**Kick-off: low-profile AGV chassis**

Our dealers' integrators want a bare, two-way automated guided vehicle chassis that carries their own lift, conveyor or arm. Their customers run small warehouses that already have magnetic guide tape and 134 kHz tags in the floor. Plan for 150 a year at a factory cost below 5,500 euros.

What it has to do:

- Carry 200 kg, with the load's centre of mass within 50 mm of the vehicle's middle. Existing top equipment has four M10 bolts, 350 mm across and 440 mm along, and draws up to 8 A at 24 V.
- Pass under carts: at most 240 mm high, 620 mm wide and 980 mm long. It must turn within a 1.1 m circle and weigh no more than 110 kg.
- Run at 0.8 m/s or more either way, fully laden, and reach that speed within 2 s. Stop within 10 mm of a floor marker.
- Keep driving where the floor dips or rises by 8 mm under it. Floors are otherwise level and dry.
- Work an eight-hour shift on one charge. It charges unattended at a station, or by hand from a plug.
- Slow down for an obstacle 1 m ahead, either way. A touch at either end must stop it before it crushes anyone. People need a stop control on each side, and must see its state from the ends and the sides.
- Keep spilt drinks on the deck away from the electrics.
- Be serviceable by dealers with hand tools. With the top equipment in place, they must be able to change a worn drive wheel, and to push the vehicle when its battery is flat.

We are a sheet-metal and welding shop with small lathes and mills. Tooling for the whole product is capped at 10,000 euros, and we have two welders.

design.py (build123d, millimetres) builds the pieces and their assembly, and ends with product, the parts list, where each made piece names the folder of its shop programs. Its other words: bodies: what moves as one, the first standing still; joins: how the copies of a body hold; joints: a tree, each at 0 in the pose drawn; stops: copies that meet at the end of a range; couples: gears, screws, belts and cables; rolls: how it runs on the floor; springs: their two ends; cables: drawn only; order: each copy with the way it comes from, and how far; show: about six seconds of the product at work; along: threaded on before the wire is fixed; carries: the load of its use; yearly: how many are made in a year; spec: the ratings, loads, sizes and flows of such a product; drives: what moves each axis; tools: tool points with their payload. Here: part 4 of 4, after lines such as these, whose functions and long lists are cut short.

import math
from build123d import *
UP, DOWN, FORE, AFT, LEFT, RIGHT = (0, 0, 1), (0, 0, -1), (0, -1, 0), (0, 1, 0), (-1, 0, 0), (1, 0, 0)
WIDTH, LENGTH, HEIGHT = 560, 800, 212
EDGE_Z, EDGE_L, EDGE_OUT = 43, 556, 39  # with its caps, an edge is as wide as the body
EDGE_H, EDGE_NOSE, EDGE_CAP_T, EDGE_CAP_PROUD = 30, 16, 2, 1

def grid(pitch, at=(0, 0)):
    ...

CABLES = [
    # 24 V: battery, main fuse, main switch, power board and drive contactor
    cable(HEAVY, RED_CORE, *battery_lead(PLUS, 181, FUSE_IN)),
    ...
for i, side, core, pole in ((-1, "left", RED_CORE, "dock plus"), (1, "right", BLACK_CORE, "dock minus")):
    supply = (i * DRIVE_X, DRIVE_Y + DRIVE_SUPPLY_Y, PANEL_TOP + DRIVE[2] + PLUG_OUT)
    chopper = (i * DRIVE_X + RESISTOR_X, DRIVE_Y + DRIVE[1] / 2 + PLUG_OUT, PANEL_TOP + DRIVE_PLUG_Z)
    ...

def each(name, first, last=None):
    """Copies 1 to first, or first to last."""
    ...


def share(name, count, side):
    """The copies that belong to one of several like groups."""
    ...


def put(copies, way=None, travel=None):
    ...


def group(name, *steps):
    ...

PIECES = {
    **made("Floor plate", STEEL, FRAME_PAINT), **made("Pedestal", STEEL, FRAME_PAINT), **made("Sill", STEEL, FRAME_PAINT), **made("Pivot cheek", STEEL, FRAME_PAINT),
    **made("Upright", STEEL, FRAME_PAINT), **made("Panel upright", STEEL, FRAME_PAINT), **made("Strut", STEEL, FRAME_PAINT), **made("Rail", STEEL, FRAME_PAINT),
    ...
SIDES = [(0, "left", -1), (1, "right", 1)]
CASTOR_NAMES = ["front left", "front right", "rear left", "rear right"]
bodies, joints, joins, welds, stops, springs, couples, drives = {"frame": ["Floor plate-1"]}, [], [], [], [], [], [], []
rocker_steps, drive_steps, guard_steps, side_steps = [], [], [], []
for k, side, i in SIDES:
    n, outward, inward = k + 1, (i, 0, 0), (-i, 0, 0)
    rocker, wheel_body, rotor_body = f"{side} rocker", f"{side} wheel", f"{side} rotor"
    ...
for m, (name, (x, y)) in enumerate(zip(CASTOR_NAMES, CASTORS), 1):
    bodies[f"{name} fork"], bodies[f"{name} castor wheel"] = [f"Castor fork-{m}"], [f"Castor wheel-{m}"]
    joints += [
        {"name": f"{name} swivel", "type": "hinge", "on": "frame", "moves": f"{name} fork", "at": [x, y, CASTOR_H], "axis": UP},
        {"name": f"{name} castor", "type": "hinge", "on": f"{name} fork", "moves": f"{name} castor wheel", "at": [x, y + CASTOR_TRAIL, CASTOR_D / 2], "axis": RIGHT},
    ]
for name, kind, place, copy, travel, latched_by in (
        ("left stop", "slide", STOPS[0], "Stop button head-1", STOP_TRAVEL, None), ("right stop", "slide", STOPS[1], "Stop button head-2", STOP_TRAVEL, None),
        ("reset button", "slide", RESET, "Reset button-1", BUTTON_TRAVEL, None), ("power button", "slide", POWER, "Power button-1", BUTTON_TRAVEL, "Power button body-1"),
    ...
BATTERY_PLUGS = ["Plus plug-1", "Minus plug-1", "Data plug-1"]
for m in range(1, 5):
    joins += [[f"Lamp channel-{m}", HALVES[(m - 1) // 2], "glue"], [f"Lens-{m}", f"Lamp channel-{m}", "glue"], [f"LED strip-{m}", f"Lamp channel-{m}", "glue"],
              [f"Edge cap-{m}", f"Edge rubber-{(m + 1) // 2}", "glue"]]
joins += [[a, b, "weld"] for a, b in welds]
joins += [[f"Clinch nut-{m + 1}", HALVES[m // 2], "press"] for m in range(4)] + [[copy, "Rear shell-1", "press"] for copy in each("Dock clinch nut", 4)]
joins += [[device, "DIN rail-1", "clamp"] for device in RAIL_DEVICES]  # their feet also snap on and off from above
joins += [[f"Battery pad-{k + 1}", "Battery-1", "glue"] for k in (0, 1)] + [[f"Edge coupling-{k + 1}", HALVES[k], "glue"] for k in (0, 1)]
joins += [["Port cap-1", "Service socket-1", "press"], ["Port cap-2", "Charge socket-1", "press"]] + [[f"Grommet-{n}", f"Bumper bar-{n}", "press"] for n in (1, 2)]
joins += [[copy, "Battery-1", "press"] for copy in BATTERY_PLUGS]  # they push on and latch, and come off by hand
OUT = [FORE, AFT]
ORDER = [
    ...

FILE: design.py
    group("controller",
          put("Controller shelf-1"), put(each("Standoff", 5, 10), UP, 15), put("Controller board-1", UP, 20), put(each("Board screw", 5, 10), UP, 10),
          put(["WiFi radio-1", "Call radio-1"], UP, 30), put(each("Radio screw", 4), UP, 15)),
    put("@controller", UP, 120), put(each("Shelf screw", 4), UP, 15),
    put("Battery-1", UP, 180),
    put(each("Battery pad", 2), UP, 40), put("Battery strap-1", UP, 180), put(each("Strap screw", 2), UP, 15), put(BATTERY_PLUGS, UP, 40),

    *(group(f"lamp {m}", put(f"Lamp channel-{m}"), put(f"LED strip-{m}", (i, j, 0), 30), put(f"Lens-{m}", (i, j, 0), 30)) for m, (i, j) in enumerate(grid((2, 2)), 1)),
    *(group(f"track {k + 1}", put(f"Edge track-{k + 1}"), put(share("Corner block", 2, k), OUT[1 - k], 20), put(share("Corner screw", 2, k), OUT[k], 20)) for k in (0, 1)),
    group("dock",
          put("Dock insulator-1"), put(each("Dock contact", 2), AFT, 35), put(each("Dock nut", 2), FORE, 25)),
    group("shell",
          put("Front shell-1"), put("Rear shell-1", AFT, 20), put(each("Rim flange", 2) + each("Rim strip", 2), UP, 20), put(each("Shell tab", 4), DOWN, 20),
          *(put(share("Clinch nut", 2, k), OUT[1 - k], 10) for k in (0, 1)), put(each("Dock clinch nut", 4), FORE, 10),
          *(put(f"@lamp {m}", (-i, -j, 0), 40) for m, (i, j) in enumerate(grid((2, 2)), 1)),
          *(put([f"Sonar housing-{m + 1}", f"Sonar face-{m + 1}", *share("Sonar transducer", 2, m)], OUT[m // 2], 35) for m in range(4)),
          *(put(share("Sonar screw", 4, k), OUT[k], 12) for k in (0, 1)),
          put(["WiFi antenna-1", "Call antenna-1"], FORE, 20), put(each("Antenna nut", 2), AFT, 20),
          put("Service socket-1", AFT, 20), put("Service socket nut-1", FORE, 15), put("Port cap-1", FORE, 15),
          put("Charge socket-1", FORE, 20), put("Charge socket nut-1", AFT, 15), put("Port cap-2", AFT, 15),
          put("@dock", AFT, 25), put(each("Dock screw", 4), AFT, 20), put(each("Ring terminal", 2), FORE, 20), put(each("Dock nut", 3, 4), FORE, 20),
          *(step for k in (0, 1) for step in (
              put(f"Edge coupling-{k + 1}", OUT[1 - k], 25), put(f"@track {k + 1}", OUT[k], 20), put(share("Track screw", 2, k), OUT[k], 20),
              put(f"Bumper bar-{k + 1}", OUT[1 - k], 20), put(share("Bumper screw", 2, k), OUT[k], 30),
              put([f"Edge rubber-{k + 1}", f"Edge switch strip-{k + 1}"], LEFT, EDGE_L + 20), put(f"Grommet-{k + 1}", OUT[1 - k], 30),
              put(f"Edge cap-{2 * k + 1}", RIGHT, 70), put(f"Edge cap-{2 * k + 2}", LEFT, 70)))),
    put("@shell", UP, 200), put(each("Tab screw", 4), DOWN, 15), *side_steps,
    group("deck", put("Deck-1"), put("Hatch seat-1", DOWN, 20)), put("@deck", UP, 20),
    put(each("Deck bolt", 4) + each("Deck screw", 14) + each("Payload plug", 4), UP, 25),
    group("hatch", put("Hatch-1"), put("Hatch seal-1", DOWN, 10)), put("@hatch", UP, 15), put(each("Hatch screw", 4), UP, 15),
]

product = {
    "name": "Low-profile tape-guided AGV chassis, 200 kg",
    "yearly": 150,
    "pieces": PIECES,
    "bodies": bodies,
    "joins": joins,
    "joints": joints,
    "stops": stops,
    "springs": springs,
    "couples": couples,
    "drives": drives,
    "tools": [{"on": "Deck-1", "at": [0, 0, HEIGHT], "payload_kg": 200}],
    "rolls": {"along": FORE, "wheels": [["left wheel", "Tread-1"], ["right wheel", "Tread-2"], *([f"{name} castor", f"Castor wheel-{m}"] for m, name in enumerate(CASTOR_NAMES, 1))]},
    "carries": [{"on": ["Deck-1"], "newtons": 1960}],
    # Rails: 24 V from the battery (100 A peak), 80 A main fuse and main switch in 10 mm2, for 78 A with both motors at their peak. Then the power board's branches:
    #   behind the drive contactor the drives (2 x 30 A) and the payload (10 A, fused at 15); ahead of it charge (15 A, fused at 20) and logic (5 A, through the power button).
    #   12 V 2.5 A from the converter, its 0 V joined to the battery's on the terminal strip; 3.3 V 0.5 A on the controller board.
    # Motors (11 A, 33 A peak), their brakes (0.3 A) and encoders: each on its servo drive, by the motor and the encoder cable; CAN, enable, both speed limits and brake release
    #   by the drive's cable from the controller board. What the battery can't take back of a stop (130 J), each drive's chopper puts into its resistor.
    # Stop buttons, reset button, both edges and the charge socket's pilot: the safety relay's inputs, each by its own cable. The relay feeds the drive contactor's coil and reads
    #   its mirror contact by the coil cable, so a stop cuts the drives and the payload, and the spring brakes close. While reset is held, the vehicle may creep off a pressed edge.
    # Each of the four sonars closes a loop of its own, from a test pulse of the relay to one of its inputs, while its near zone (1.2 m) is clear. The relay raises FORE while both front
    #   loops are closed, and AFT while both rear ones are; each frees full speed only for a wheel that rolls toward that end. An obstacle, a dead sonar, a broken core
    #   or a short holds that way to a creep of 0.1 m/s. From there the laden vehicle stops in 9.3
    #   (54 ms, then 1.3 m/s2 on the sprung wheels); with 3 to trip the strip, that is within the 14.5 of the edge's crush chamber.
    # Brake release key: two more inputs of the relay, by its own cable. Turning it is a stop; 2 s later, and after a press on reset, an output of the relay feeds both brakes, so that
    #   the vehicle can be pushed. Either stop button, or a newly pressed edge, drops that output and the brakes close. With a flat battery, the jack screws lift the wheels.
    # Charging: the hand socket, and the dock behind the charge contactor, feed through the diode, so neither is live from the battery. Two cores of the contactor's coil cable take
    #   both dock poles, ahead of its contacts, to a floating input of the controller, which also reads the pilot, and charge, current and temperature from the BMS by its CAN lead.
    # Tape and parking sensors: 12 V and an RS485 bus of their own; sonars and RFID reader: a second bus; each radio: an RS232 port of its own; lamps: three colour outputs.
    #   The front ones plug into the controller; the rear ones, the charge contactor's coil and the relay's signals come by the loom and the terminal strip.
    # Each cable ends in the plug that mates with its socket; plugs on the boards are left out
    "cables": CABLES,
    "order": ORDER,
    "show": [
        {"light": True, "seconds": 0.3},
        {"move": {"roll": 900}, "seconds": 2.5},
        {"move": {"roll": 800, **{f"{name} swivel": 180 for name in CASTOR_NAMES}}, "seconds": 1},
        {"move": {"roll": 0}, "seconds": 2.2},
    ],
    # The size is to the deck; the four payload plugs stand 3 above it.
    "spec": {"size": [WIDTH, LENGTH + 2 * (EDGE_OUT + EDGE_CAP_PROUD), HEIGHT], "grams": 90000, "volts": 24, "watts": 90, "run_hours": 8,
             "mates": [[copy, "M10"] for copy in each("Payload boss", 4)], "loads": [{"joint": f"{side} wheel", "newton_metres": 14.7} for _, side, _ in SIDES]},
}
